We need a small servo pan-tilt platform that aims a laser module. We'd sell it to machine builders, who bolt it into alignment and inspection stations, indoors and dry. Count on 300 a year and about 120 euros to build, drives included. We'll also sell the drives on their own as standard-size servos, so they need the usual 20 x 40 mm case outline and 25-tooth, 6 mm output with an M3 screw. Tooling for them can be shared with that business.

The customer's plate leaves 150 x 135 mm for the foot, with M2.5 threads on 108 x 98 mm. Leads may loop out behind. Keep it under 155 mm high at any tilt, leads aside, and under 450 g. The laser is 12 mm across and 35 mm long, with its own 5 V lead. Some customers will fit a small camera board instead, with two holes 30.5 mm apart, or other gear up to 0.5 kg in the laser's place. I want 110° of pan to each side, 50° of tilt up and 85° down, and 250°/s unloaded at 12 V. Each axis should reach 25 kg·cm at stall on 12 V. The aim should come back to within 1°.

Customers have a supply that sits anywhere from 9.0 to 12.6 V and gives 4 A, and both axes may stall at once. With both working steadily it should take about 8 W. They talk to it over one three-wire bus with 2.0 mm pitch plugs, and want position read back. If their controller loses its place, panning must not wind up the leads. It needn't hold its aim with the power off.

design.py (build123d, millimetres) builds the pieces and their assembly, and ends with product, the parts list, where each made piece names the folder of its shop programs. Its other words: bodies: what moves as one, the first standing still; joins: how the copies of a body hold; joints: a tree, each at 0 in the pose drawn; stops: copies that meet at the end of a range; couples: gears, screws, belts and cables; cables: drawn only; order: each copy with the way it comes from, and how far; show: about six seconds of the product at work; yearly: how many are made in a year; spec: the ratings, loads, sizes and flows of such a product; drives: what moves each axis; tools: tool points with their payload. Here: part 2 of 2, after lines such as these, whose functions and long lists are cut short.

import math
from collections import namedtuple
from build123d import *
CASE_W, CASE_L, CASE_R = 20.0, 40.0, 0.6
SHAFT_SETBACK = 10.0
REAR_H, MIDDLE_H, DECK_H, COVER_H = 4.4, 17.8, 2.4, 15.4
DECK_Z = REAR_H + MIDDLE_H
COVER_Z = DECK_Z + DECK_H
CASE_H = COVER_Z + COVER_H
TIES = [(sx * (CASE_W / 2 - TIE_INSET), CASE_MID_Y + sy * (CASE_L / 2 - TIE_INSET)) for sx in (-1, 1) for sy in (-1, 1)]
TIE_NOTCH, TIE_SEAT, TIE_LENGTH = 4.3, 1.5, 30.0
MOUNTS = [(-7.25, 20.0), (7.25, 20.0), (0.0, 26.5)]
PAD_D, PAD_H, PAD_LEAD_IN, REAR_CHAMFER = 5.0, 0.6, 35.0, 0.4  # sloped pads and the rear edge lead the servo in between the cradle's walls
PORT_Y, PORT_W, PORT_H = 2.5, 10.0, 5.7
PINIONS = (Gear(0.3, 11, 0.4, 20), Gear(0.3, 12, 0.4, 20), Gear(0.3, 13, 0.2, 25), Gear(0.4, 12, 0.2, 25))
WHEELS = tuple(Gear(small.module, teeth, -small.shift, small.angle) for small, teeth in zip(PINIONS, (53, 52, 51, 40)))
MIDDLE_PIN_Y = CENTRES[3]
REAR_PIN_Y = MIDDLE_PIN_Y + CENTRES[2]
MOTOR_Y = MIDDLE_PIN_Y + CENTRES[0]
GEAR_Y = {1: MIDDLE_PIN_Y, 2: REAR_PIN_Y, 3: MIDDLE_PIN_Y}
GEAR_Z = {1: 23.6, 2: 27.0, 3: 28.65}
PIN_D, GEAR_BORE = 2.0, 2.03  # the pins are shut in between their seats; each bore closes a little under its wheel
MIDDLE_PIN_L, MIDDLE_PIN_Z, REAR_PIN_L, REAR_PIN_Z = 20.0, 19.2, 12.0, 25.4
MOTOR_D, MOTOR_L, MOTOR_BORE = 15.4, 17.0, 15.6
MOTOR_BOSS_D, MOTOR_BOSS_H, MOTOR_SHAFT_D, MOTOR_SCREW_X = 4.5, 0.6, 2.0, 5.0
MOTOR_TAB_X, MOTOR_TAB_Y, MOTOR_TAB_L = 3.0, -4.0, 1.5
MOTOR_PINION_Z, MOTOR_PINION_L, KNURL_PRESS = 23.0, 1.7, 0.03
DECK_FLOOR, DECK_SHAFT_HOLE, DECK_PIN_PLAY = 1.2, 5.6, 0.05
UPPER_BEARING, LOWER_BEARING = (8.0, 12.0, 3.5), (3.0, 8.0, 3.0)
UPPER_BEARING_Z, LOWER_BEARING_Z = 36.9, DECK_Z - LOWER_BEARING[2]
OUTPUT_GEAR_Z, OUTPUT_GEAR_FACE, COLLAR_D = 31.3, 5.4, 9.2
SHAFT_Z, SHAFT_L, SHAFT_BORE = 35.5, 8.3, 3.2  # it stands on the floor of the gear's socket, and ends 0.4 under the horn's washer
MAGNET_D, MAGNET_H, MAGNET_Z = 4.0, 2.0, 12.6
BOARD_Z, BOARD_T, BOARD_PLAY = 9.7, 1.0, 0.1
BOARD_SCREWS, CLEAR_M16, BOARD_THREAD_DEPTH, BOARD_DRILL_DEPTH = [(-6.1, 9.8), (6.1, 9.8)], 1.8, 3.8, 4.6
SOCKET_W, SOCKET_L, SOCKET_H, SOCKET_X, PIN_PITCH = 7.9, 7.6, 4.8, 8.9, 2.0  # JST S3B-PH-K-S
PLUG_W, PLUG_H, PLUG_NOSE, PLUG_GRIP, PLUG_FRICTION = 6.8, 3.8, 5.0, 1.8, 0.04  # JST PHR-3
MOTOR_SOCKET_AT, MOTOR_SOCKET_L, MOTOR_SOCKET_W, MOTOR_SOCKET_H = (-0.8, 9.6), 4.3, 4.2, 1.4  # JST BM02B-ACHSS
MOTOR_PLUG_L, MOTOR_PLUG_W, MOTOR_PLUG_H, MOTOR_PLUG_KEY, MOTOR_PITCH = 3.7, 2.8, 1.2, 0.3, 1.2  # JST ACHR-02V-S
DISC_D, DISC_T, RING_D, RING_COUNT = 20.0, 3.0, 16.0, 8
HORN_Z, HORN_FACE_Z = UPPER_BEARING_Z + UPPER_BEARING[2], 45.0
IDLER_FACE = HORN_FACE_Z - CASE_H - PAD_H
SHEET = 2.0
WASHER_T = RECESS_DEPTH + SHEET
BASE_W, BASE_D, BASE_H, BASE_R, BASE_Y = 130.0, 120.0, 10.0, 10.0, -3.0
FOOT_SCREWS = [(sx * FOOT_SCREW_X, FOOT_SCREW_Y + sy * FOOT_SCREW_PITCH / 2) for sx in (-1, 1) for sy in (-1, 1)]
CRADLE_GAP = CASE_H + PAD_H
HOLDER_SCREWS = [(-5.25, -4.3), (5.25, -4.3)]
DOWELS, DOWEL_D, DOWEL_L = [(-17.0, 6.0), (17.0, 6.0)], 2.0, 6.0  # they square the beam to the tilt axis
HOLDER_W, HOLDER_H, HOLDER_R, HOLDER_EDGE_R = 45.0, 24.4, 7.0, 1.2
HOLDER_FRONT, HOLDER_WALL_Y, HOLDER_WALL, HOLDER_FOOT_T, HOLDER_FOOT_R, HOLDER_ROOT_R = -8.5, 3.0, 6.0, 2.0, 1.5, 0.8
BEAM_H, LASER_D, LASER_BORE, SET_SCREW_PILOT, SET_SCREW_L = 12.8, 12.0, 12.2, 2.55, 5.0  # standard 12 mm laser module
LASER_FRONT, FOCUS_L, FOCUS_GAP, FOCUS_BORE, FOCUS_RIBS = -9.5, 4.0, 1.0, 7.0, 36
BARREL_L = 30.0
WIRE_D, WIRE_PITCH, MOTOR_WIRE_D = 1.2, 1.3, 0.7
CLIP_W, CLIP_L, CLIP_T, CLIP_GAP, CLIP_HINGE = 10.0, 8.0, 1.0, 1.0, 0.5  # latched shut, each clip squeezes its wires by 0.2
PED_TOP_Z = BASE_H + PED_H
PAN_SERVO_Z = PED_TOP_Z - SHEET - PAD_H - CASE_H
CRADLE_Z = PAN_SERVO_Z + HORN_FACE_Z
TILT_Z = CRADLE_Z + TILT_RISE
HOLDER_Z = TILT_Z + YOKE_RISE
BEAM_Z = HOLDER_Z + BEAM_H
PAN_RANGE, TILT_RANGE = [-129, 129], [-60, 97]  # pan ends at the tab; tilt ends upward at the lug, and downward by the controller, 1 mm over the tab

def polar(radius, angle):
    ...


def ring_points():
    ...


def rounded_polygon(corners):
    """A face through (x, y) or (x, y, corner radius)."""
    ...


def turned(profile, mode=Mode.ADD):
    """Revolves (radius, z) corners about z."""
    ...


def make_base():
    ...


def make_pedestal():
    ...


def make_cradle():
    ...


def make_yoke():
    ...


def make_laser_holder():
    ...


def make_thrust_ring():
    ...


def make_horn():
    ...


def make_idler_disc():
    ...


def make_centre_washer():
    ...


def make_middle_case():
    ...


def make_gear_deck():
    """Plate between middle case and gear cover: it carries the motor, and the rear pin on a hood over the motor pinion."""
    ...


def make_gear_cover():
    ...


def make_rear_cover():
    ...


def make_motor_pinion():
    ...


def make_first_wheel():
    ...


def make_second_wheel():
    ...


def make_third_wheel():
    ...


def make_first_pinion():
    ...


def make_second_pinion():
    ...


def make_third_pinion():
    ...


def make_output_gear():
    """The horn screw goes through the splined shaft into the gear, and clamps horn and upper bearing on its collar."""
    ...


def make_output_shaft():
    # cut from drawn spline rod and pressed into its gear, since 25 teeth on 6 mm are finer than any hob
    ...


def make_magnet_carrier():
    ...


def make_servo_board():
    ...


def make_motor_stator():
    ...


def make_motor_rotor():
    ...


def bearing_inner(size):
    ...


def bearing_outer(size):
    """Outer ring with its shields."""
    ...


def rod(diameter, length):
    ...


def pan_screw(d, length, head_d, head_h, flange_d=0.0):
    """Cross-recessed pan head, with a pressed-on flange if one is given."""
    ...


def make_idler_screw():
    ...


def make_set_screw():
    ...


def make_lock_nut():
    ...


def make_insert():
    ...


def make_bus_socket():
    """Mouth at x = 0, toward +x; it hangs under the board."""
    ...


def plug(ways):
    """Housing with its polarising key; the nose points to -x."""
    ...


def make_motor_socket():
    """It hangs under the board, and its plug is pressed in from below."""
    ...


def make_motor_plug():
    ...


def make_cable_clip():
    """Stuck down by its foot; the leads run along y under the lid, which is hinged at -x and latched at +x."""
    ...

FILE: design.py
def make_laser_barrel():
    """The laser's parts lie along z, from the front of the focus ring backward."""
    # diode, driver and focus spring lie in the barrel's rooms and aren't drawn
    front, r = FOCUS_L + FOCUS_GAP, LASER_D / 2
    with BuildPart() as barrel:
        turned([(4.5, front), (r - 0.3, front), (r, front + 0.3), (r, front + BARREL_L - 0.3), (r - 0.3, front + BARREL_L), (0, front + BARREL_L),
                (0, front + 17), (4.5, front + 17), (4.5, front + 15), (0, front + 15), (0, front + 9), (1.8, front + 9), (1.8, front + 11), (4.5, front + 11)])
    return barrel.part


def make_focus_ring():
    r = LASER_D / 2
    with BuildPart() as ring:
        extrude(rounded_polygon([polar(r - 0.35 * (k % 2), math.pi * k / FOCUS_RIBS) for k in range(2 * FOCUS_RIBS)]), FOCUS_L)
        turned([(FOCUS_BORE / 2, 0), (r - 0.4, 0), (r + 0.1, 0.5), (r + 0.1, FOCUS_L), (4.5, FOCUS_L), (4.5, 1.0), (FOCUS_BORE / 2, 1.0)], Mode.INTERSECT)
    return ring.part


def make_lens_carrier():
    with BuildPart() as carrier:  # M9 x 0.5 focus thread, drawn plain
        turned([(FOCUS_BORE / 2, 1.0), (4.5, 1.0), (4.5, 10.0), (3.0, 10.0), (3.0, 4.5), (2.2, 4.5), (2.2, 3.5), (FOCUS_BORE / 2, 3.0)])
    return carrier.part


def make_lens():
    with BuildPart() as lens:
        with BuildSketch(Plane.XZ):
            with BuildLine():
                Polyline((2.2, 4.5), (3.0, 4.5), (3.0, 6.5), (0, 6.5), (0, 3.8))
                TangentArc((0, 3.8), (2.2, 4.5), tangent=(1, 0))
            make_face()
        revolve(axis=Axis.Z)
    return lens.part


# ================================================================ places
PAN_SERVO = Pos(0, 0, PAN_SERVO_Z)
TILT_SERVO = Pos(CRADLE_GAP / 2, 0, TILT_Z) * Rot(0, -90, 0)
SERVOS = (PAN_SERVO, TILT_SERVO)
FLIP = Rot(180, 0, 0)
LASER = Pos(0, LASER_FRONT, BEAM_Z) * Rot(-90, 0, 0)
SOCKETS = [Pos(side * SOCKET_X, PORT_Y, BOARD_Z) * Rot(0, 0, 90 - 90 * side) for side in (1, -1)]
PLUGS = [servo * SOCKETS[1] * Pos(0, 0, -SOCKET_H / 2) for servo in SERVOS]
PAN_PLUG, TILT_PLUG, LASER_PLUG = [Pos(x, 84, (PLUG_H + 0.7) / 2) * Rot(0, 0, -90) for x in (-58, -46, -35)]  # the host's ends of the leads
MOTOR_SOCKETS = [servo * Pos(*MOTOR_SOCKET_AT, BOARD_Z) for servo in SERVOS]
# each lead is clamped on every link that it passes
PAN_CLIP, LOOP_CLIP, HEAD_CLIP = Pos(-30, 48, BASE_H), Pos(-10, 48, BASE_H) * Rot(0, 0, 90), Pos(12.5, 26, CRADLE_Z + SHEET)
SERVO_CLIP = Pos(7, CASE_L - SHAFT_SETBACK, TILT_Z) * Rot(-90, 0, 0)
HOLDER_CLIP = Pos(12.5, HOLDER_WALL_Y + HOLDER_WALL, HOLDER_Z + 8) * Rot(-90, 0, 0)


def in_servos(x, y, z, turn=0.0):
    return [servo * Pos(x, y, z) * Rot(0, 0, turn) for servo in SERVOS]


def meshed(turn, gear, mate, toward):
    """The turn of the mate that lies in that direction from a gear."""
    return (toward + 180 + (180 + (toward - turn) * gear.teeth) / mate.teeth) % 360


OUTPUT_TURN = 90
GEAR_TURN = {3: meshed(OUTPUT_TURN, WHEELS[3], PINIONS[3], 90)}
GEAR_TURN[2] = meshed(GEAR_TURN[3], WHEELS[2], PINIONS[2], 90)
GEAR_TURN[1] = meshed(GEAR_TURN[2], WHEELS[1], PINIONS[1], -90)
MOTOR_TURN = meshed(GEAR_TURN[1], WHEELS[0], PINIONS[0], 90)


if __name__ == "__main__":
    middle_case, gear_deck, gear_cover, rear_cover = make_middle_case(), make_gear_deck(), make_gear_cover(), make_rear_cover()
    stator, rotor, motor_pinion, shaft = make_motor_stator(), make_motor_rotor(), make_motor_pinion(), make_output_shaft()
    first_wheel, second_wheel, third_wheel = make_first_wheel(), make_second_wheel(), make_third_wheel()
    first_pinion, second_pinion, third_pinion = make_first_pinion(), make_second_pinion(), make_third_pinion()
    middle_pin, rear_pin, magnet, carrier = rod(PIN_D, MIDDLE_PIN_L), rod(PIN_D, REAR_PIN_L), rod(MAGNET_D, MAGNET_H), make_magnet_carrier()
    upper_inner, upper_outer = bearing_inner(UPPER_BEARING), bearing_outer(UPPER_BEARING)
    lower_inner, lower_outer = bearing_inner(LOWER_BEARING), bearing_outer(LOWER_BEARING)
    board, socket, bus_plug, clip = make_servo_board(), make_bus_socket(), plug(3), make_cable_clip()
    output_gear, horn, washer, insert, lock_nut = make_output_gear(), make_horn(), make_centre_washer(), make_insert(), make_lock_nut()
    disc_screw, mount_screw, tie_screw = pan_screw(2, 5, 3.5, 1.3), pan_screw(2, 6, 3.5, 1.3), pan_screw(2, TIE_LENGTH, 3.5, 1.3)
    motor_screw, board_screw, horn_screw = pan_screw(1.6, 3, 3.2, 1.3), pan_screw(1.6, 4, 3.2, 1.3), pan_screw(3, 16, 5.6, 2.4)
    motor_socket, motor_plug, dowel = make_motor_socket(), make_motor_plug(), rod(DOWEL_D, DOWEL_L)
    foot_screw, holder_screw = pan_screw(3, 6, 5.5, 2.4, 7.5), pan_screw(2.5, 8, 5.0, 1.5)
    horn_seat, idler_seat = Pos(0, 0, HORN_FACE_Z + SHEET), TILT_SERVO * Pos(0, 0, -IDLER_FACE - SHEET) * FLIP
    disc_seats = [PAN_SERVO * horn_seat, TILT_SERVO * horn_seat, idler_seat]
    mount_seats = [servo * Pos(x, y, CASE_H + PAD_H + SHEET) for servo in SERVOS for x, y in MOUNTS] + [TILT_SERVO * Pos(x, y, -SHEET) * FLIP for x, y in MOUNTS]

    assembly = Compound(children=[
        Pos(0, BASE_Y, 0) * make_base(),  # Base-1
        *[Pos(x, y, BASE_H) * insert for x, y in FOOT_SCREWS],  # Insert
        Pos(0, 0, BASE_H) * make_pedestal(),  # Pedestal-1
        *[Pos(x, y, BASE_H + SHEET) * foot_screw for x, y in FOOT_SCREWS],  # Foot screw
        Pos(0, 0, PED_TOP_Z) * make_thrust_ring(),  # Thrust ring-1
        Pos(0, 0, CRADLE_Z) * make_cradle(),  # Cradle-1
        Pos(0, 0, TILT_Z) * make_yoke(),  # Yoke-1
        Pos(0, 0, HOLDER_Z) * make_laser_holder(),  # Laser holder-1
        *[Pos(x, y, HOLDER_Z - SHEET) * dowel for x, y in DOWELS],  # Dowel
        *[Pos(x, y, HOLDER_Z + HOLDER_FOOT_T) * holder_screw for x, y in HOLDER_SCREWS],  # Holder screw
        *[Pos(x, y, HOLDER_Z - SHEET) * FLIP * lock_nut for x, y in HOLDER_SCREWS],  # Lock nut
        Pos(0, HOLDER_WALL_Y + HOLDER_WALL / 2, BEAM_Z + LASER_D / 2 + SET_SCREW_L) * make_set_screw(),  # Set screw-1
        LASER * make_laser_barrel(),  # Laser barrel-1
        LASER * make_focus_ring(),  # Laser focus ring-1
        LASER * make_lens_carrier(),  # Laser lens carrier-1
        LASER * make_lens(),  # Laser lens-1
        *[place * horn for place in in_servos(0, 0, HORN_Z, OUTPUT_TURN)],  # Horn
        idler_seat * Pos(0, 0, -SHEET - DISC_T) * make_idler_disc(),  # Idler disc-1
        *[seat * Pos(0, 0, -WASHER_T) * washer for seat in disc_seats],  # Centre washer
        *[seat * horn_screw for seat in disc_seats[:2]],  # Horn screw
        idler_seat * make_idler_screw(),  # Idler screw-1
        *[seat * Pos(x, y) * disc_screw for seat in disc_seats for x, y in ring_points()],  # Disc screw
        *[seat * mount_screw for seat in mount_seats],  # Mount screw
        *[place * rear_cover for place in in_servos(0, 0, 0)],  # Rear cover
        *[place * middle_case for place in in_servos(0, 0, REAR_H)],  # Middle case
        *[place * gear_deck for place in in_servos(0, 0, DECK_Z)],  # Gear deck
        *[place * gear_cover for place in in_servos(0, 0, COVER_Z)],  # Gear cover
        *[servo * Pos(x, y, TIE_SEAT) * FLIP * tie_screw for servo in SERVOS for x, y in TIES],  # Tie screw
        *[place * stator for place in in_servos(0, MOTOR_Y, DECK_Z)],  # Motor stator
        *[place * rotor for place in in_servos(0, MOTOR_Y, DECK_Z)],  # Motor rotor
        *[servo * Pos(side * MOTOR_SCREW_X, MOTOR_Y, DECK_Z + DECK_FLOOR) * motor_screw for servo in SERVOS for side in (-1, 1)],  # Motor screw
        *[place * motor_pinion for place in in_servos(0, MOTOR_Y, MOTOR_PINION_Z, MOTOR_TURN)],  # Motor pinion
        *[place * first_wheel for place in in_servos(0, GEAR_Y[1], GEAR_Z[1], GEAR_TURN[1])],  # First wheel
        *[place * first_pinion for place in in_servos(0, GEAR_Y[1], GEAR_Z[1], GEAR_TURN[1])],  # First pinion
        *[place * second_wheel for place in in_servos(0, GEAR_Y[2], GEAR_Z[2], GEAR_TURN[2])],  # Second wheel
        *[place * second_pinion for place in in_servos(0, GEAR_Y[2], GEAR_Z[2], GEAR_TURN[2])],  # Second pinion
        *[place * third_wheel for place in in_servos(0, GEAR_Y[3], GEAR_Z[3], GEAR_TURN[3])],  # Third wheel
        *[place * third_pinion for place in in_servos(0, GEAR_Y[3], GEAR_Z[3], GEAR_TURN[3])],  # Third pinion
        *[place * shaft for place in in_servos(0, 0, SHAFT_Z, OUTPUT_TURN)],  # Output shaft
        *[place * output_gear for place in in_servos(0, 0, OUTPUT_GEAR_Z, OUTPUT_TURN)],  # Output gear
        *[place * middle_pin for place in in_servos(0, MIDDLE_PIN_Y, MIDDLE_PIN_Z)],  # Middle pin
        *[place * rear_pin for place in in_servos(0, REAR_PIN_Y, REAR_PIN_Z)],  # Rear pin
        *[place * upper_inner for place in in_servos(0, 0, UPPER_BEARING_Z)],  # Upper bearing inner
        *[place * upper_outer for place in in_servos(0, 0, UPPER_BEARING_Z)],  # Upper bearing outer
        *[place * lower_inner for place in in_servos(0, 0, LOWER_BEARING_Z)],  # Lower bearing inner
        *[place * lower_outer for place in in_servos(0, 0, LOWER_BEARING_Z)],  # Lower bearing outer
        *[place * carrier for place in in_servos(0, 0, MAGNET_Z)],  # Magnet carrier
        *[place * magnet for place in in_servos(0, 0, MAGNET_Z)],  # Magnet
        *[place * board for place in in_servos(0, 0, BOARD_Z)],  # Servo board
        *[servo * Pos(x, y, BOARD_Z) * FLIP * board_screw for servo in SERVOS for x, y in BOARD_SCREWS],  # Board screw
        *[place * motor_socket for place in MOTOR_SOCKETS],  # Motor socket
        *[place * motor_plug for place in MOTOR_SOCKETS],  # Motor plug
        *[servo * place * socket for servo in SERVOS for place in SOCKETS],  # Bus socket
        *[place * bus_plug for place in (*PLUGS, PAN_PLUG, TILT_PLUG)],  # Bus plug
        LASER_PLUG * plug(2),  # Laser plug-1
        *[place * clip for place in (PAN_CLIP, LOOP_CLIP, HEAD_CLIP, SERVO_CLIP, HOLDER_CLIP)],  # Cable clip
    ])


# ================================================================ product
def made(name, material, finish):
    return {name: {"folder": name.lower().replace(" ", "_"), "material": material, "finish": finish}}


def screw(name, d, pitch, length, grams):
    return {"bought": name, "material": "steel", "finish": "blackened steel", "grams": grams,
            "threads": [{"male": True, "d": d, "pitch": pitch, "from": [0, 0, 0], "to": [0, 0, -length]}]}


def copies(name, first, last):
    return [f"{name}-{k}" for k in range(first, last + 1)]


def point(place, x, y, z):
    return [round(v, 3) for v in (place * Pos(x, y, z)).position]


def way(place, x, y, z):
    return [round(b - a, 3) for a, b in zip(point(place, 0, 0, 0), point(place, x, y, z))]


def servo_parts(n, *names):
    return [f"{name}-{n}" for name in names]


def servo_bodies(n, axis):
    return {f"{axis} gear 3": servo_parts(n, "Third wheel", "Third pinion"), f"{axis} gear 2": servo_parts(n, "Second wheel", "Second pinion"),
            f"{axis} gear 1": servo_parts(n, "First wheel", "First pinion"), f"{axis} rotor": servo_parts(n, "Motor rotor", "Motor pinion")}


def servo_output(n):
    return servo_parts(n, "Output shaft", "Output gear", "Upper bearing inner", "Lower bearing inner", "Magnet carrier", "Magnet", "Horn", "Centre washer", "Horn screw")


def servo_case(n):
    return (servo_parts(n, "Rear cover", "Middle case", "Gear deck", "Gear cover", "Motor stator", "Middle pin", "Rear pin", "Upper bearing outer", "Lower bearing outer", "Servo board",
                        "Motor socket", "Motor plug")
            + copies("Tie screw", 4 * n - 3, 4 * n) + [copy for name in ("Motor screw", "Board screw", "Bus socket") for copy in copies(name, 2 * n - 1, 2 * n)])


def servo_joins(n):
    pairs = [("Motor pinion", "Motor rotor", "press"), ("First pinion", "First wheel", "press"), ("Second pinion", "Second wheel", "press"),
             ("Third pinion", "Third wheel", "press"),
             ("Lower bearing outer", "Middle case", "press"), ("Upper bearing outer", "Gear cover", "press"),
             ("Lower bearing inner", "Output gear", "press"), ("Upper bearing inner", "Output gear", "press"), ("Output gear", "Output shaft", "press"),
             ("Magnet carrier", "Output gear", "glue"), ("Magnet", "Magnet carrier", "glue"), ("Motor socket", "Servo board", "solder"), ("Motor plug", "Motor socket", "press")]
    return [[*servo_parts(n, a, b), how] for a, b, how in pairs] + [[s, f"Servo board-{n}", "solder"] for s in copies("Bus socket", 2 * n - 1, 2 * n)]


def servo_joints(n, axis, on, along):
    shafts = {"gear 3": GEAR_Y[3], "gear 2": GEAR_Y[2], "gear 1": GEAR_Y[1], "rotor": MOTOR_Y}
    return [{"name": f"{axis} {name}", "type": "hinge", "on": on, "moves": f"{axis} {name}", "at": point(SERVOS[n - 1], 0, y, COVER_Z), "axis": along} for name, y in shafts.items()]


def servo_couples(n, axis):
    chain = [axis, f"{axis} gear 3", f"{axis} gear 2", f"{axis} gear 1", f"{axis} rotor"]
    meshes = [("Third pinion", "Output gear"), ("Second pinion", "Third wheel"), ("First pinion", "Second wheel"), ("Motor pinion", "First wheel")]
    return [{"follows": chain[k + 1], "drive": chain[k], "ratio": -WHEELS[3 - k].teeth / PINIONS[3 - k].teeth, "between": servo_parts(n, *mesh)} for k, mesh in enumerate(meshes)]


def put(names, source=None, travel=0):
    step = {"put": [names] if isinstance(names, str) else names}
    return {**step, "from": source, "travel": travel} if source else step


def servo_steps(n, axis):
    place = SERVOS[n - 1]
    top, rear = way(place, 0, 0, 1), way(place, 0, 0, -1)
    gears = [{"group": f"{axis} gear {k}", "steps": [put(f"{name} wheel-{n}"), put(f"{name} pinion-{n}", top, 10)]} for k, name in ((1, "First"), (2, "Second"), (3, "Third"))]
    motor = {"group": f"{axis} motor", "steps": [
        put(servo_parts(n, "Motor stator", "Motor rotor")), put(f"Motor pinion-{n}", top, 8), put(f"Gear deck-{n}", top, 10), put(copies("Motor screw", 2 * n - 1, 2 * n), top, 12)]}
    output = {"group": f"{axis} output", "steps": [put(f"Output gear-{n}"), put(f"Output shaft-{n}", top, 10)]}
    magnet = {"group": f"{axis} magnet", "steps": [put(f"Magnet carrier-{n}"), put(f"Magnet-{n}", rear, 6)]}
    board = {"group": f"{axis} board", "steps": [put(f"Servo board-{n}"), put([f"Motor socket-{n}", *copies("Bus socket", 2 * n - 1, 2 * n)], rear, 8)]}
    return {"group": f"{axis} servo", "steps": [
        put(f"Middle case-{n}"), put(servo_parts(n, "Lower bearing outer", "Lower bearing inner"), top, 8), motor, put(f"@{axis} motor", top, 25),
        gears[0], {"put": [f"@{axis} gear 1"], "path": [way(place, 0, -1.5, 0), way(place, 0, 0, 12)]},
        put(servo_parts(n, "Middle pin", "Rear pin"), top, 25), gears[1], put(f"@{axis} gear 2", top, 18), gears[2], put(f"@{axis} gear 3", top, 18),
        output, put(f"@{axis} output", top, 30), put(servo_parts(n, "Upper bearing outer", "Upper bearing inner"), top, 12), put(f"Gear cover-{n}", top, 25),
        magnet, put(f"@{axis} magnet", rear, 20), board, put(f"@{axis} board", rear, 12), put(copies("Board screw", 2 * n - 1, 2 * n), rear, 12),
        put(f"Motor plug-{n}", rear, 10), put(f"Rear cover-{n}", rear, 12), put(copies("Tie screw", 4 * n - 3, 4 * n), rear, 40)]}


def motor_leads(n, body):
    """From the motor's tabs in a slack bow through the rear cover to the plug."""
    place, plug_at, tab_z = SERVOS[n - 1], MOTOR_SOCKETS[n - 1], DECK_Z - MOTOR_L - MOTOR_TAB_L + 0.5
    return [{"d": MOTOR_WIRE_D, "finish": colour, "through": [
        [body, point(place, side * MOTOR_TAB_X, MOTOR_Y + MOTOR_TAB_Y - 0.15, tab_z), way(place, 0, -1, 0)],
        [body, point(place, *bow), way(place, *heading)],
        [body, point(place, 4.2, MOTOR_SOCKET_AT[1] + side * MOTOR_PITCH / 2, 6.1), way(place, 0, 0, 1)],
        [body, point(plug_at, MOTOR_SOCKET_L / 2, side * MOTOR_PITCH / 2, MOTOR_PLUG_H / 2 - MOTOR_SOCKET_H), way(place, -1, 0, 0)]]}
        for side, colour, bow, heading in ((-1, "red plastic", (1.3, 9.2, 3.2), (1, -0.1, 0)), (1, "black plastic", (3.6, 13.0, 3.5), (0.3, -1, 0)))]


def cores(d, finishes, route):
    """Wires side by side along a route of (body, point, direction, step from one wire to the next)."""
    middle = (len(finishes) - 1) / 2
    return [{"d": d, "finish": finish, "through": [[body, [round(p + (k - middle) * s, 3) for p, s in zip(at, step)], list(heading)] for body, at, heading, step in route]}
            for k, finish in enumerate(finishes)]


def plug_end(body, place, leaving):
    sign = 1 if leaving else -1
    return body, point(place, PLUG_GRIP, 0, 0), way(place, sign, 0, 0), way(place, 0, sign * PIN_PITCH, 0)


def through_clip(body, clip, x, pitch):
    return [(body, point(clip, x, end * CLIP_L / 2, CLIP_T + CLIP_GAP / 2), way(clip, 0, 1, 0), way(clip, pitch, 0, 0)) for end in (-1, 1)]


PAN_LEAD = [plug_end("frame", PLUGS[0], True), ("frame", (-27, 4.5, 22), (-1, 0.25, 0.2), (0, -1.0, -0.9)), ("frame", (-37, 22, 21), (0, 1, -0.4), (-1.2, -0.2, -0.5)),
            *through_clip("frame", PAN_CLIP, 0, -WIRE_PITCH), ("frame", (-45, 66, 6), (-1, 0.8, -0.4), (-0.9, -1.1, 0)), plug_end("frame", PAN_PLUG, False)]
TILT_LEAD = [plug_end("head", PLUGS[1], True), ("head", (13.1, 3.8, 59.7), (0, 1, -1), (-0.4, -PIN_PITCH, 0)),
             ("head", (13, 6.8, 58.4), (0, 1, 0), (-0.9, -PIN_PITCH, 0)), *through_clip("head", HEAD_CLIP, 0, -WIRE_PITCH),
             ("head", (2, 58, 58), (-0.6, 1, -0.2), (-1.1, -0.7, 0)), ("frame", (-22, 100, 38), (-0.2, 0.3, -1), (-1.3, 0, 0)), ("frame", (4, 70, 17), (0.5, -1, -0.25), (-1.1, -0.7, 0)),
             *through_clip("frame", LOOP_CLIP, -1.5, WIRE_PITCH), ("frame", (-22.6, 55.2, 12), (-0.1, 1, 0), (1.3, 0.1, 0)), ("frame", (-36, 69, 7), (-1, 0.8, -0.5), (0.9, 1.1, 0)),
             plug_end("frame", TILT_PLUG, False)]
LASER_LEAD = [("yoke", point(LASER, 0, 0, FOCUS_L + FOCUS_GAP + BARREL_L), (0, 1, 0), (0, 0, WIRE_PITCH)), ("yoke", (5.5, 31, 128), (1, 0, 0.2), (0, 0, WIRE_PITCH)),
              ("yoke", (11.8, 17, 132), (0.1, -1, 0), (WIRE_PITCH, 0, 0)), *through_clip("yoke", HOLDER_CLIP, 0, WIRE_PITCH),
              ("yoke", (10.5, 19, 110.5), (-0.45, 1, -0.3), (WIRE_PITCH, 0, 0)), ("head", (-8, 62, 96), (0, 0, -1), (WIRE_PITCH, 0, 0)),
              ("head", (4, 40, 86), (0.4, -1, -0.1), (WIRE_PITCH, 0, 0)), *through_clip("head", SERVO_CLIP, 0, WIRE_PITCH),
              ("head", (4, 42, 63.5), (-0.5, 1, 0), (1.2, 0.6, 0)), ("frame", (-28, 104, 40), (0, 0, -1), (WIRE_PITCH, 0, 0)), ("frame", (-1, 68, 17), (0.5, -1, -0.25), (1.1, 0.7, 0)),
              *through_clip("frame", LOOP_CLIP, 1.8, -WIRE_PITCH), ("frame", (-19.2, 55.2, 12), (-0.1, 1, 0), (-1.3, -0.1, 0)), plug_end("frame", LASER_PLUG, False)]

PLASTIC, ANODISED, BRASS = "#26282a plastic", "#242628 anodised aluminium", "brass"
MOTOR = "brushed DC motor 12 V 5 W, 13900 rpm, 6.2 ohm, rare-earth magnets, 15.4 x 17"
LASER_MODULE = "laser module 650 nm 5 mW 5 V, 12 x 35, focusable"
X, Z, LEFT, FRONT, BACK, BELOW = [1, 0, 0], [0, 0, 1], [-1, 0, 0], [0, -1, 0], [0, 1, 0], [0, 0, -1]
# Peak is the stall torque: 8.2 mN m/A x (1.7 A at the board's limit - 0.1 A idle) x 273 x 0.69 for four meshes. Speed is the unloaded one.
DRIVE = {"rated": 0.33, "peak": 2.45, "speed": 306, "brake": False}

product = {
    "name": "Two-axis servo pan-tilt platform with laser",
    "yearly": 300,
    "pieces": {
        **made("Base", "PETG", PLASTIC),

        **made("Laser holder", "PETG", PLASTIC),
        **made("Pedestal", "aluminium 5052-H32", ANODISED),
        **made("Cradle", "aluminium 5052-H32", ANODISED),
        **made("Yoke", "aluminium 5052-H32", ANODISED),
        **made("Thrust ring", "acetal (POM)", "black plastic"),
        **made("Horn", "aluminium 6061-T6", ANODISED),
        **made("Idler disc", "aluminium 6061-T6", ANODISED),
        **made("Centre washer", "aluminium 6061-T6", ANODISED),
        **made("Middle case", "aluminium 6061-T6", "#6fd394 anodised aluminium"),  # the flutes are anodised with it, not cut bright after
        **made("Gear cover", "PA6-GF30", PLASTIC),
        **made("Gear deck", "PA6-GF30", PLASTIC),
        **made("Rear cover", "PA6-GF30", PLASTIC),
        **made("Motor pinion", "brass C360", BRASS),
        **made("First wheel", "aluminium 7075-T6", "aluminium"),
        **made("Second wheel", "aluminium 7075-T6", "aluminium"),
        **made("Third wheel", "aluminium 7075-T6", "aluminium"),
        **made("First pinion", "brass C360", BRASS),
        **made("Second pinion", "alloy steel 42CrMo4", "steel"),  # both cut from bar as sold, 30 HRC
        **made("Third pinion", "alloy steel 42CrMo4", "steel"),
        **made("Output gear", "phosphor bronze", "bronze"),
        **made("Output shaft", "brass C360", BRASS),
        **made("Magnet carrier", "ABS", "white plastic"),
        **made("Servo board", "FR4", "green plastic"),
        "Motor stator": {"bought": MOTOR, "material": "steel", "finish": "zinc steel", "grams": 10,
                         "threads": [{"male": False, "d": 1.6, "pitch": 0.35, "from": [s * MOTOR_SCREW_X, 0, 0], "to": [s * MOTOR_SCREW_X, 0, -2.4]} for s in (-1, 1)]},
        "Motor rotor": {"bought": MOTOR, "material": "steel", "finish": "copper", "grams": 6},
        "Upper bearing inner": {"bought": "ball bearing MR128ZZ 8x12x3.5", "material": "steel", "finish": "steel", "grams": 0.4},
        "Upper bearing outer": {"bought": "ball bearing MR128ZZ 8x12x3.5", "material": "steel", "finish": "steel", "grams": 0.5},
        "Lower bearing inner": {"bought": "ball bearing MR83ZZ 3x8x3", "material": "steel", "finish": "steel", "grams": 0.2},
        "Lower bearing outer": {"bought": "ball bearing MR83ZZ 3x8x3", "material": "steel", "finish": "steel", "grams": 0.4},
        "Middle pin": {"bought": "hardened dowel pin ISO 8734 2x20, length held to 0/-0.1", "material": "bearing steel 100Cr6", "finish": "steel", "grams": 0.5},
        "Rear pin": {"bought": "hardened dowel pin ISO 8734 2x12, length held to 0/-0.1", "material": "bearing steel 100Cr6", "finish": "steel", "grams": 0.3},
        "Magnet": {"bought": "neodymium disc magnet N35 4x2, poled across its diameter", "material": "steel", "finish": "nickel", "grams": 0.19},
        "Dowel": {"bought": "ISO2338 2x6"},
        "Bus socket": {"bought": "wire-to-board socket JST S3B-PH-K-S, 2.0 mm pitch, 3 pins, 2 A", "material": "PA6", "finish": "dark grey plastic", "grams": 0.3},
        "Bus plug": {"bought": "wire-to-board plug JST PHR-3, 2.0 mm pitch, 3 pins, 2 A", "material": "PA6", "finish": "black plastic", "grams": 0.2},
        "Laser plug": {"bought": "wire-to-board plug JST PHR-2, 2.0 mm pitch, 2 pins, 5 V", "material": "PA6", "finish": "black plastic", "grams": 0.15},
        "Motor socket": {"bought": "wire-to-board socket JST BM02B-ACHSS, 1.2 mm pitch, 2 pins, 2 A", "material": "PA6", "finish": "white plastic", "grams": 0.03},
        "Motor plug": {"bought": "wire-to-board plug JST ACHR-02V-S, 1.2 mm pitch, 2 pins, 2 A", "material": "PA6", "finish": "white plastic", "grams": 0.02},
        "Cable clip": {"bought": "self-adhesive flat cable clip with latching lid 10 x 8", "material": "PA6", "finish": "black plastic", "grams": 0.2},
        "Laser barrel": {"bought": LASER_MODULE, "material": "brass", "finish": "nickel", "grams": 11},
        "Laser focus ring": {"bought": LASER_MODULE, "material": "brass", "finish": "nickel", "grams": 1.7},
        "Laser lens carrier": {"bought": LASER_MODULE, "material": "ABS", "finish": "black plastic", "grams": 0.3},
        "Laser lens": {"bought": LASER_MODULE, "material": "acrylic", "finish": "clear", "grams": 0.1},
        "Insert": {"bought": "INSERT M3x4"},
        # Foot, disc, horn, motor and board screws go in with threadlocker.
        "Foot screw": screw("flanged pan head screw DIN 967 M3x6", 3, 0.5, 6, 0.9),
        "Disc screw": screw("pan head screw JIS B1111 M2x5", 2, 0.4, 5, 0.2),
        "Mount screw": screw("thread-forming pan head screw 2x6", 2, -0.63, 6, 0.2),
        "Tie screw": screw("thread-forming pan head screw 2x30", 2, -0.63, TIE_LENGTH, 0.7),
        "Idler screw": screw("thread-forming wafer head socket screw 3x10", 3, -0.5, 10, 0.6),
        "Holder screw": screw("low pan head screw M2.5x8", 2.5, 0.45, 8, 0.5),
        "Horn screw": {"bought": "ISO7045 M3x16", "finish": "blackened steel"},
        "Motor screw": {"bought": "ISO7045 M1.6x3"},
        "Board screw": {"bought": "ISO7045 M1.6x4"},
        "Set screw": screw("socket set screw M3x5, forming its thread in the plastic", 3, -0.5, SET_SCREW_L, 0.2),
        "Lock nut": {"bought": "nylon-insert nut DIN 985 M2.5", "material": "steel", "finish": "blackened steel", "grams": 0.35,
                     "threads": [{"male": False, "d": 2.5, "pitch": 0.45, "from": [0, 0, 0], "to": [0, 0, 3.5]}]},
    },
    "bodies": {
        "frame": ["Base-1", "Pedestal-1"],
        "head": ["Cradle-1", *servo_output(1), *copies("Disc screw", 1, 8), *servo_case(2), *copies("Mount screw", 4, 9), "Bus plug-2", *copies("Cable clip", 3, 4), "Centre washer-3", "Idler screw-1"],
        "yoke": ["Yoke-1", *servo_output(2), "Idler disc-1", *copies("Disc screw", 9, 24), "Laser holder-1", *copies("Holder screw", 1, 2), *copies("Lock nut", 1, 2),
                 *copies("Dowel", 1, 2), "Cable clip-5", "Set screw-1", "Laser barrel-1", "Laser focus ring-1", "Laser lens carrier-1", "Laser lens-1"],
        **servo_bodies(1, "pan"), **servo_bodies(2, "tilt"),
    },
    "joins": [*servo_joins(1), *servo_joins(2),
              *[[name, "Base-1", "press"] for name in copies("Insert", 1, 4)],  # knurled, and melted in with an iron
              ["Bus plug-1", "Bus socket-2", "press"], ["Bus plug-2", "Bus socket-4", "press"],  # held by their contacts and friction lock
              ["Cable clip-1", "Base-1", "glue"], ["Cable clip-2", "Base-1", "glue"], ["Cable clip-3", "Cradle-1", "glue"],
              ["Cable clip-4", "Middle case-2", "glue"], ["Cable clip-5", "Laser holder-1", "glue"],
              ["Thrust ring-1", "Pedestal-1", "press"], *[[name, "Yoke-1", "press"] for name in copies("Dowel", 1, 2)]],
    "joints": [
        {"name": "pan", "type": "hinge", "on": "frame", "moves": "head", "at": [0, 0, CRADLE_Z], "axis": Z, "range": PAN_RANGE},
        {"name": "tilt", "type": "hinge", "on": "head", "moves": "yoke", "at": [0, 0, TILT_Z], "axis": X, "range": TILT_RANGE},
        *servo_joints(1, "pan", "frame", Z), *servo_joints(2, "tilt", "head", X),
    ],
    "stops": [*[{"joint": "pan", "at": end, "between": ["Cradle-1", "Pedestal-1"]} for end in PAN_RANGE], {"joint": "tilt", "at": TILT_RANGE[0], "between": ["Yoke-1", "Cradle-1"]}],
    "couples": [*servo_couples(1, "pan"), *servo_couples(2, "tilt")],
    "drives": [{"joint": "pan", "by": ["Motor stator-1", "Motor rotor-1"], **DRIVE}, {"joint": "tilt", "by": ["Motor stator-2", "Motor rotor-2"], **DRIVE}],
    "tools": [{"on": "Laser holder-1", "at": [0, LASER_FRONT, BEAM_Z], "payload_kg": 0.5}],
    # Rails: 12 V (9.0 to 12.6), 4 A from the host's supply through its bus adapter, to each servo by a lead of its own (24 AWG), so that no plug carries over 1.7 A;
    #   on each board it passes a 2.5 A fuse to a 13 V suppressor and 47 uF. 3.3 V, 30 mA from the board's 45 V regulator; 5 V, 40 mA from the host by the laser lead.
    # Each motor hangs by two leads (28 AWG) and a keyed plug on the H-bridge of its own board, where a comparator chops the current at 1.7 A.
    #   The processor reads that current, and cuts it to 0.5 A after 2 s of stall or when the thermistor at the motor's can reaches 70 C.
    #   Encoder, current and temperature are reported over the third core of the bus. There is no brake, fan or stop button: the host's supply switch cuts both drives.
    # The laser lead has a loop of 105 mm for tilt, and both leads one of 165 mm for pan. They hang loose, and are drawn through fixed points
    "cables": [*cores(WIRE_D, ["black rubber"] * 3, PAN_LEAD), *cores(WIRE_D, ["black rubber"] * 3, TILT_LEAD), *cores(WIRE_D, ["black rubber"] * 2, LASER_LEAD),
               *motor_leads(1, "frame"), *motor_leads(2, "head")],
    "order": [
        put("Base-1"), put(copies("Insert", 1, 4), Z, 10),
        {"group": "stand", "steps": [
            servo_steps(1, "pan"), put("@pan servo"), put("Bus plug-1", LEFT, 10),
            {"group": "pedestal", "steps": [put("Pedestal-1"), put("Thrust ring-1", Z, 8)]}, put("@pedestal", Z, 60), put(copies("Mount screw", 1, 3), Z, 15)]},
        put("@stand", Z, 20), put(copies("Foot screw", 1, 4), Z, 15),
        put("Horn-1", Z, 15), put("Centre washer-1", Z, 10), put("Horn screw-1", Z, 25), put("Cradle-1", Z, 15), put(copies("Disc screw", 1, 8), Z, 35),
        put(copies("Cable clip", 1, 3), Z, 30),
        {"group": "tilt drive", "steps": [servo_steps(2, "tilt"), put("@tilt servo"), put("Bus plug-2", BELOW, 10)]},
        put("@tilt drive", Z, 30), put(copies("Mount screw", 4, 6), LEFT, 15), put(copies("Mount screw", 7, 9), X, 15), put("Horn-2", LEFT, 12), put("Idler disc-1", X, 12),
        {"group": "arm", "steps": [put("Yoke-1"), put(copies("Dowel", 1, 2), Z, 8), put("Laser holder-1", Z, 10), put(copies("Holder screw", 1, 2), Z, 35), put(copies("Lock nut", 1, 2), BELOW, 10)]},
        put("@arm", Z, 30), put("Centre washer-2", LEFT, 10), put("Centre washer-3", X, 10), put("Horn screw-2", LEFT, 15), put("Idler screw-1", X, 15),
        put(copies("Disc screw", 9, 16), LEFT, 12), put(copies("Disc screw", 17, 24), X, 12),
        put(["Laser barrel-1", "Laser focus ring-1", "Laser lens carrier-1", "Laser lens-1"], FRONT, 40), put("Set screw-1", Z, 12),
        put(copies("Cable clip", 4, 5), BACK, 25), put(["Bus plug-3", "Bus plug-4", "Laser plug-1"], Z, 10),
    ],
    "show": [{"move": {"pan": -70, "tilt": -35}, "seconds": 1.2}, {"light": True, "seconds": 0.3}, {"move": {"pan": 70, "tilt": -15}, "seconds": 1.8},
             {"move": {"pan": 25, "tilt": 50}, "seconds": 1.3}, {"move": {"pan": 0, "tilt": 0}, "seconds": 1.4}],
    "spec": {"size": [BASE_W, None, HOLDER_Z + HOLDER_H], "volts": 12, "watts": 8,  # at rated torque
             "grams": 385},
}
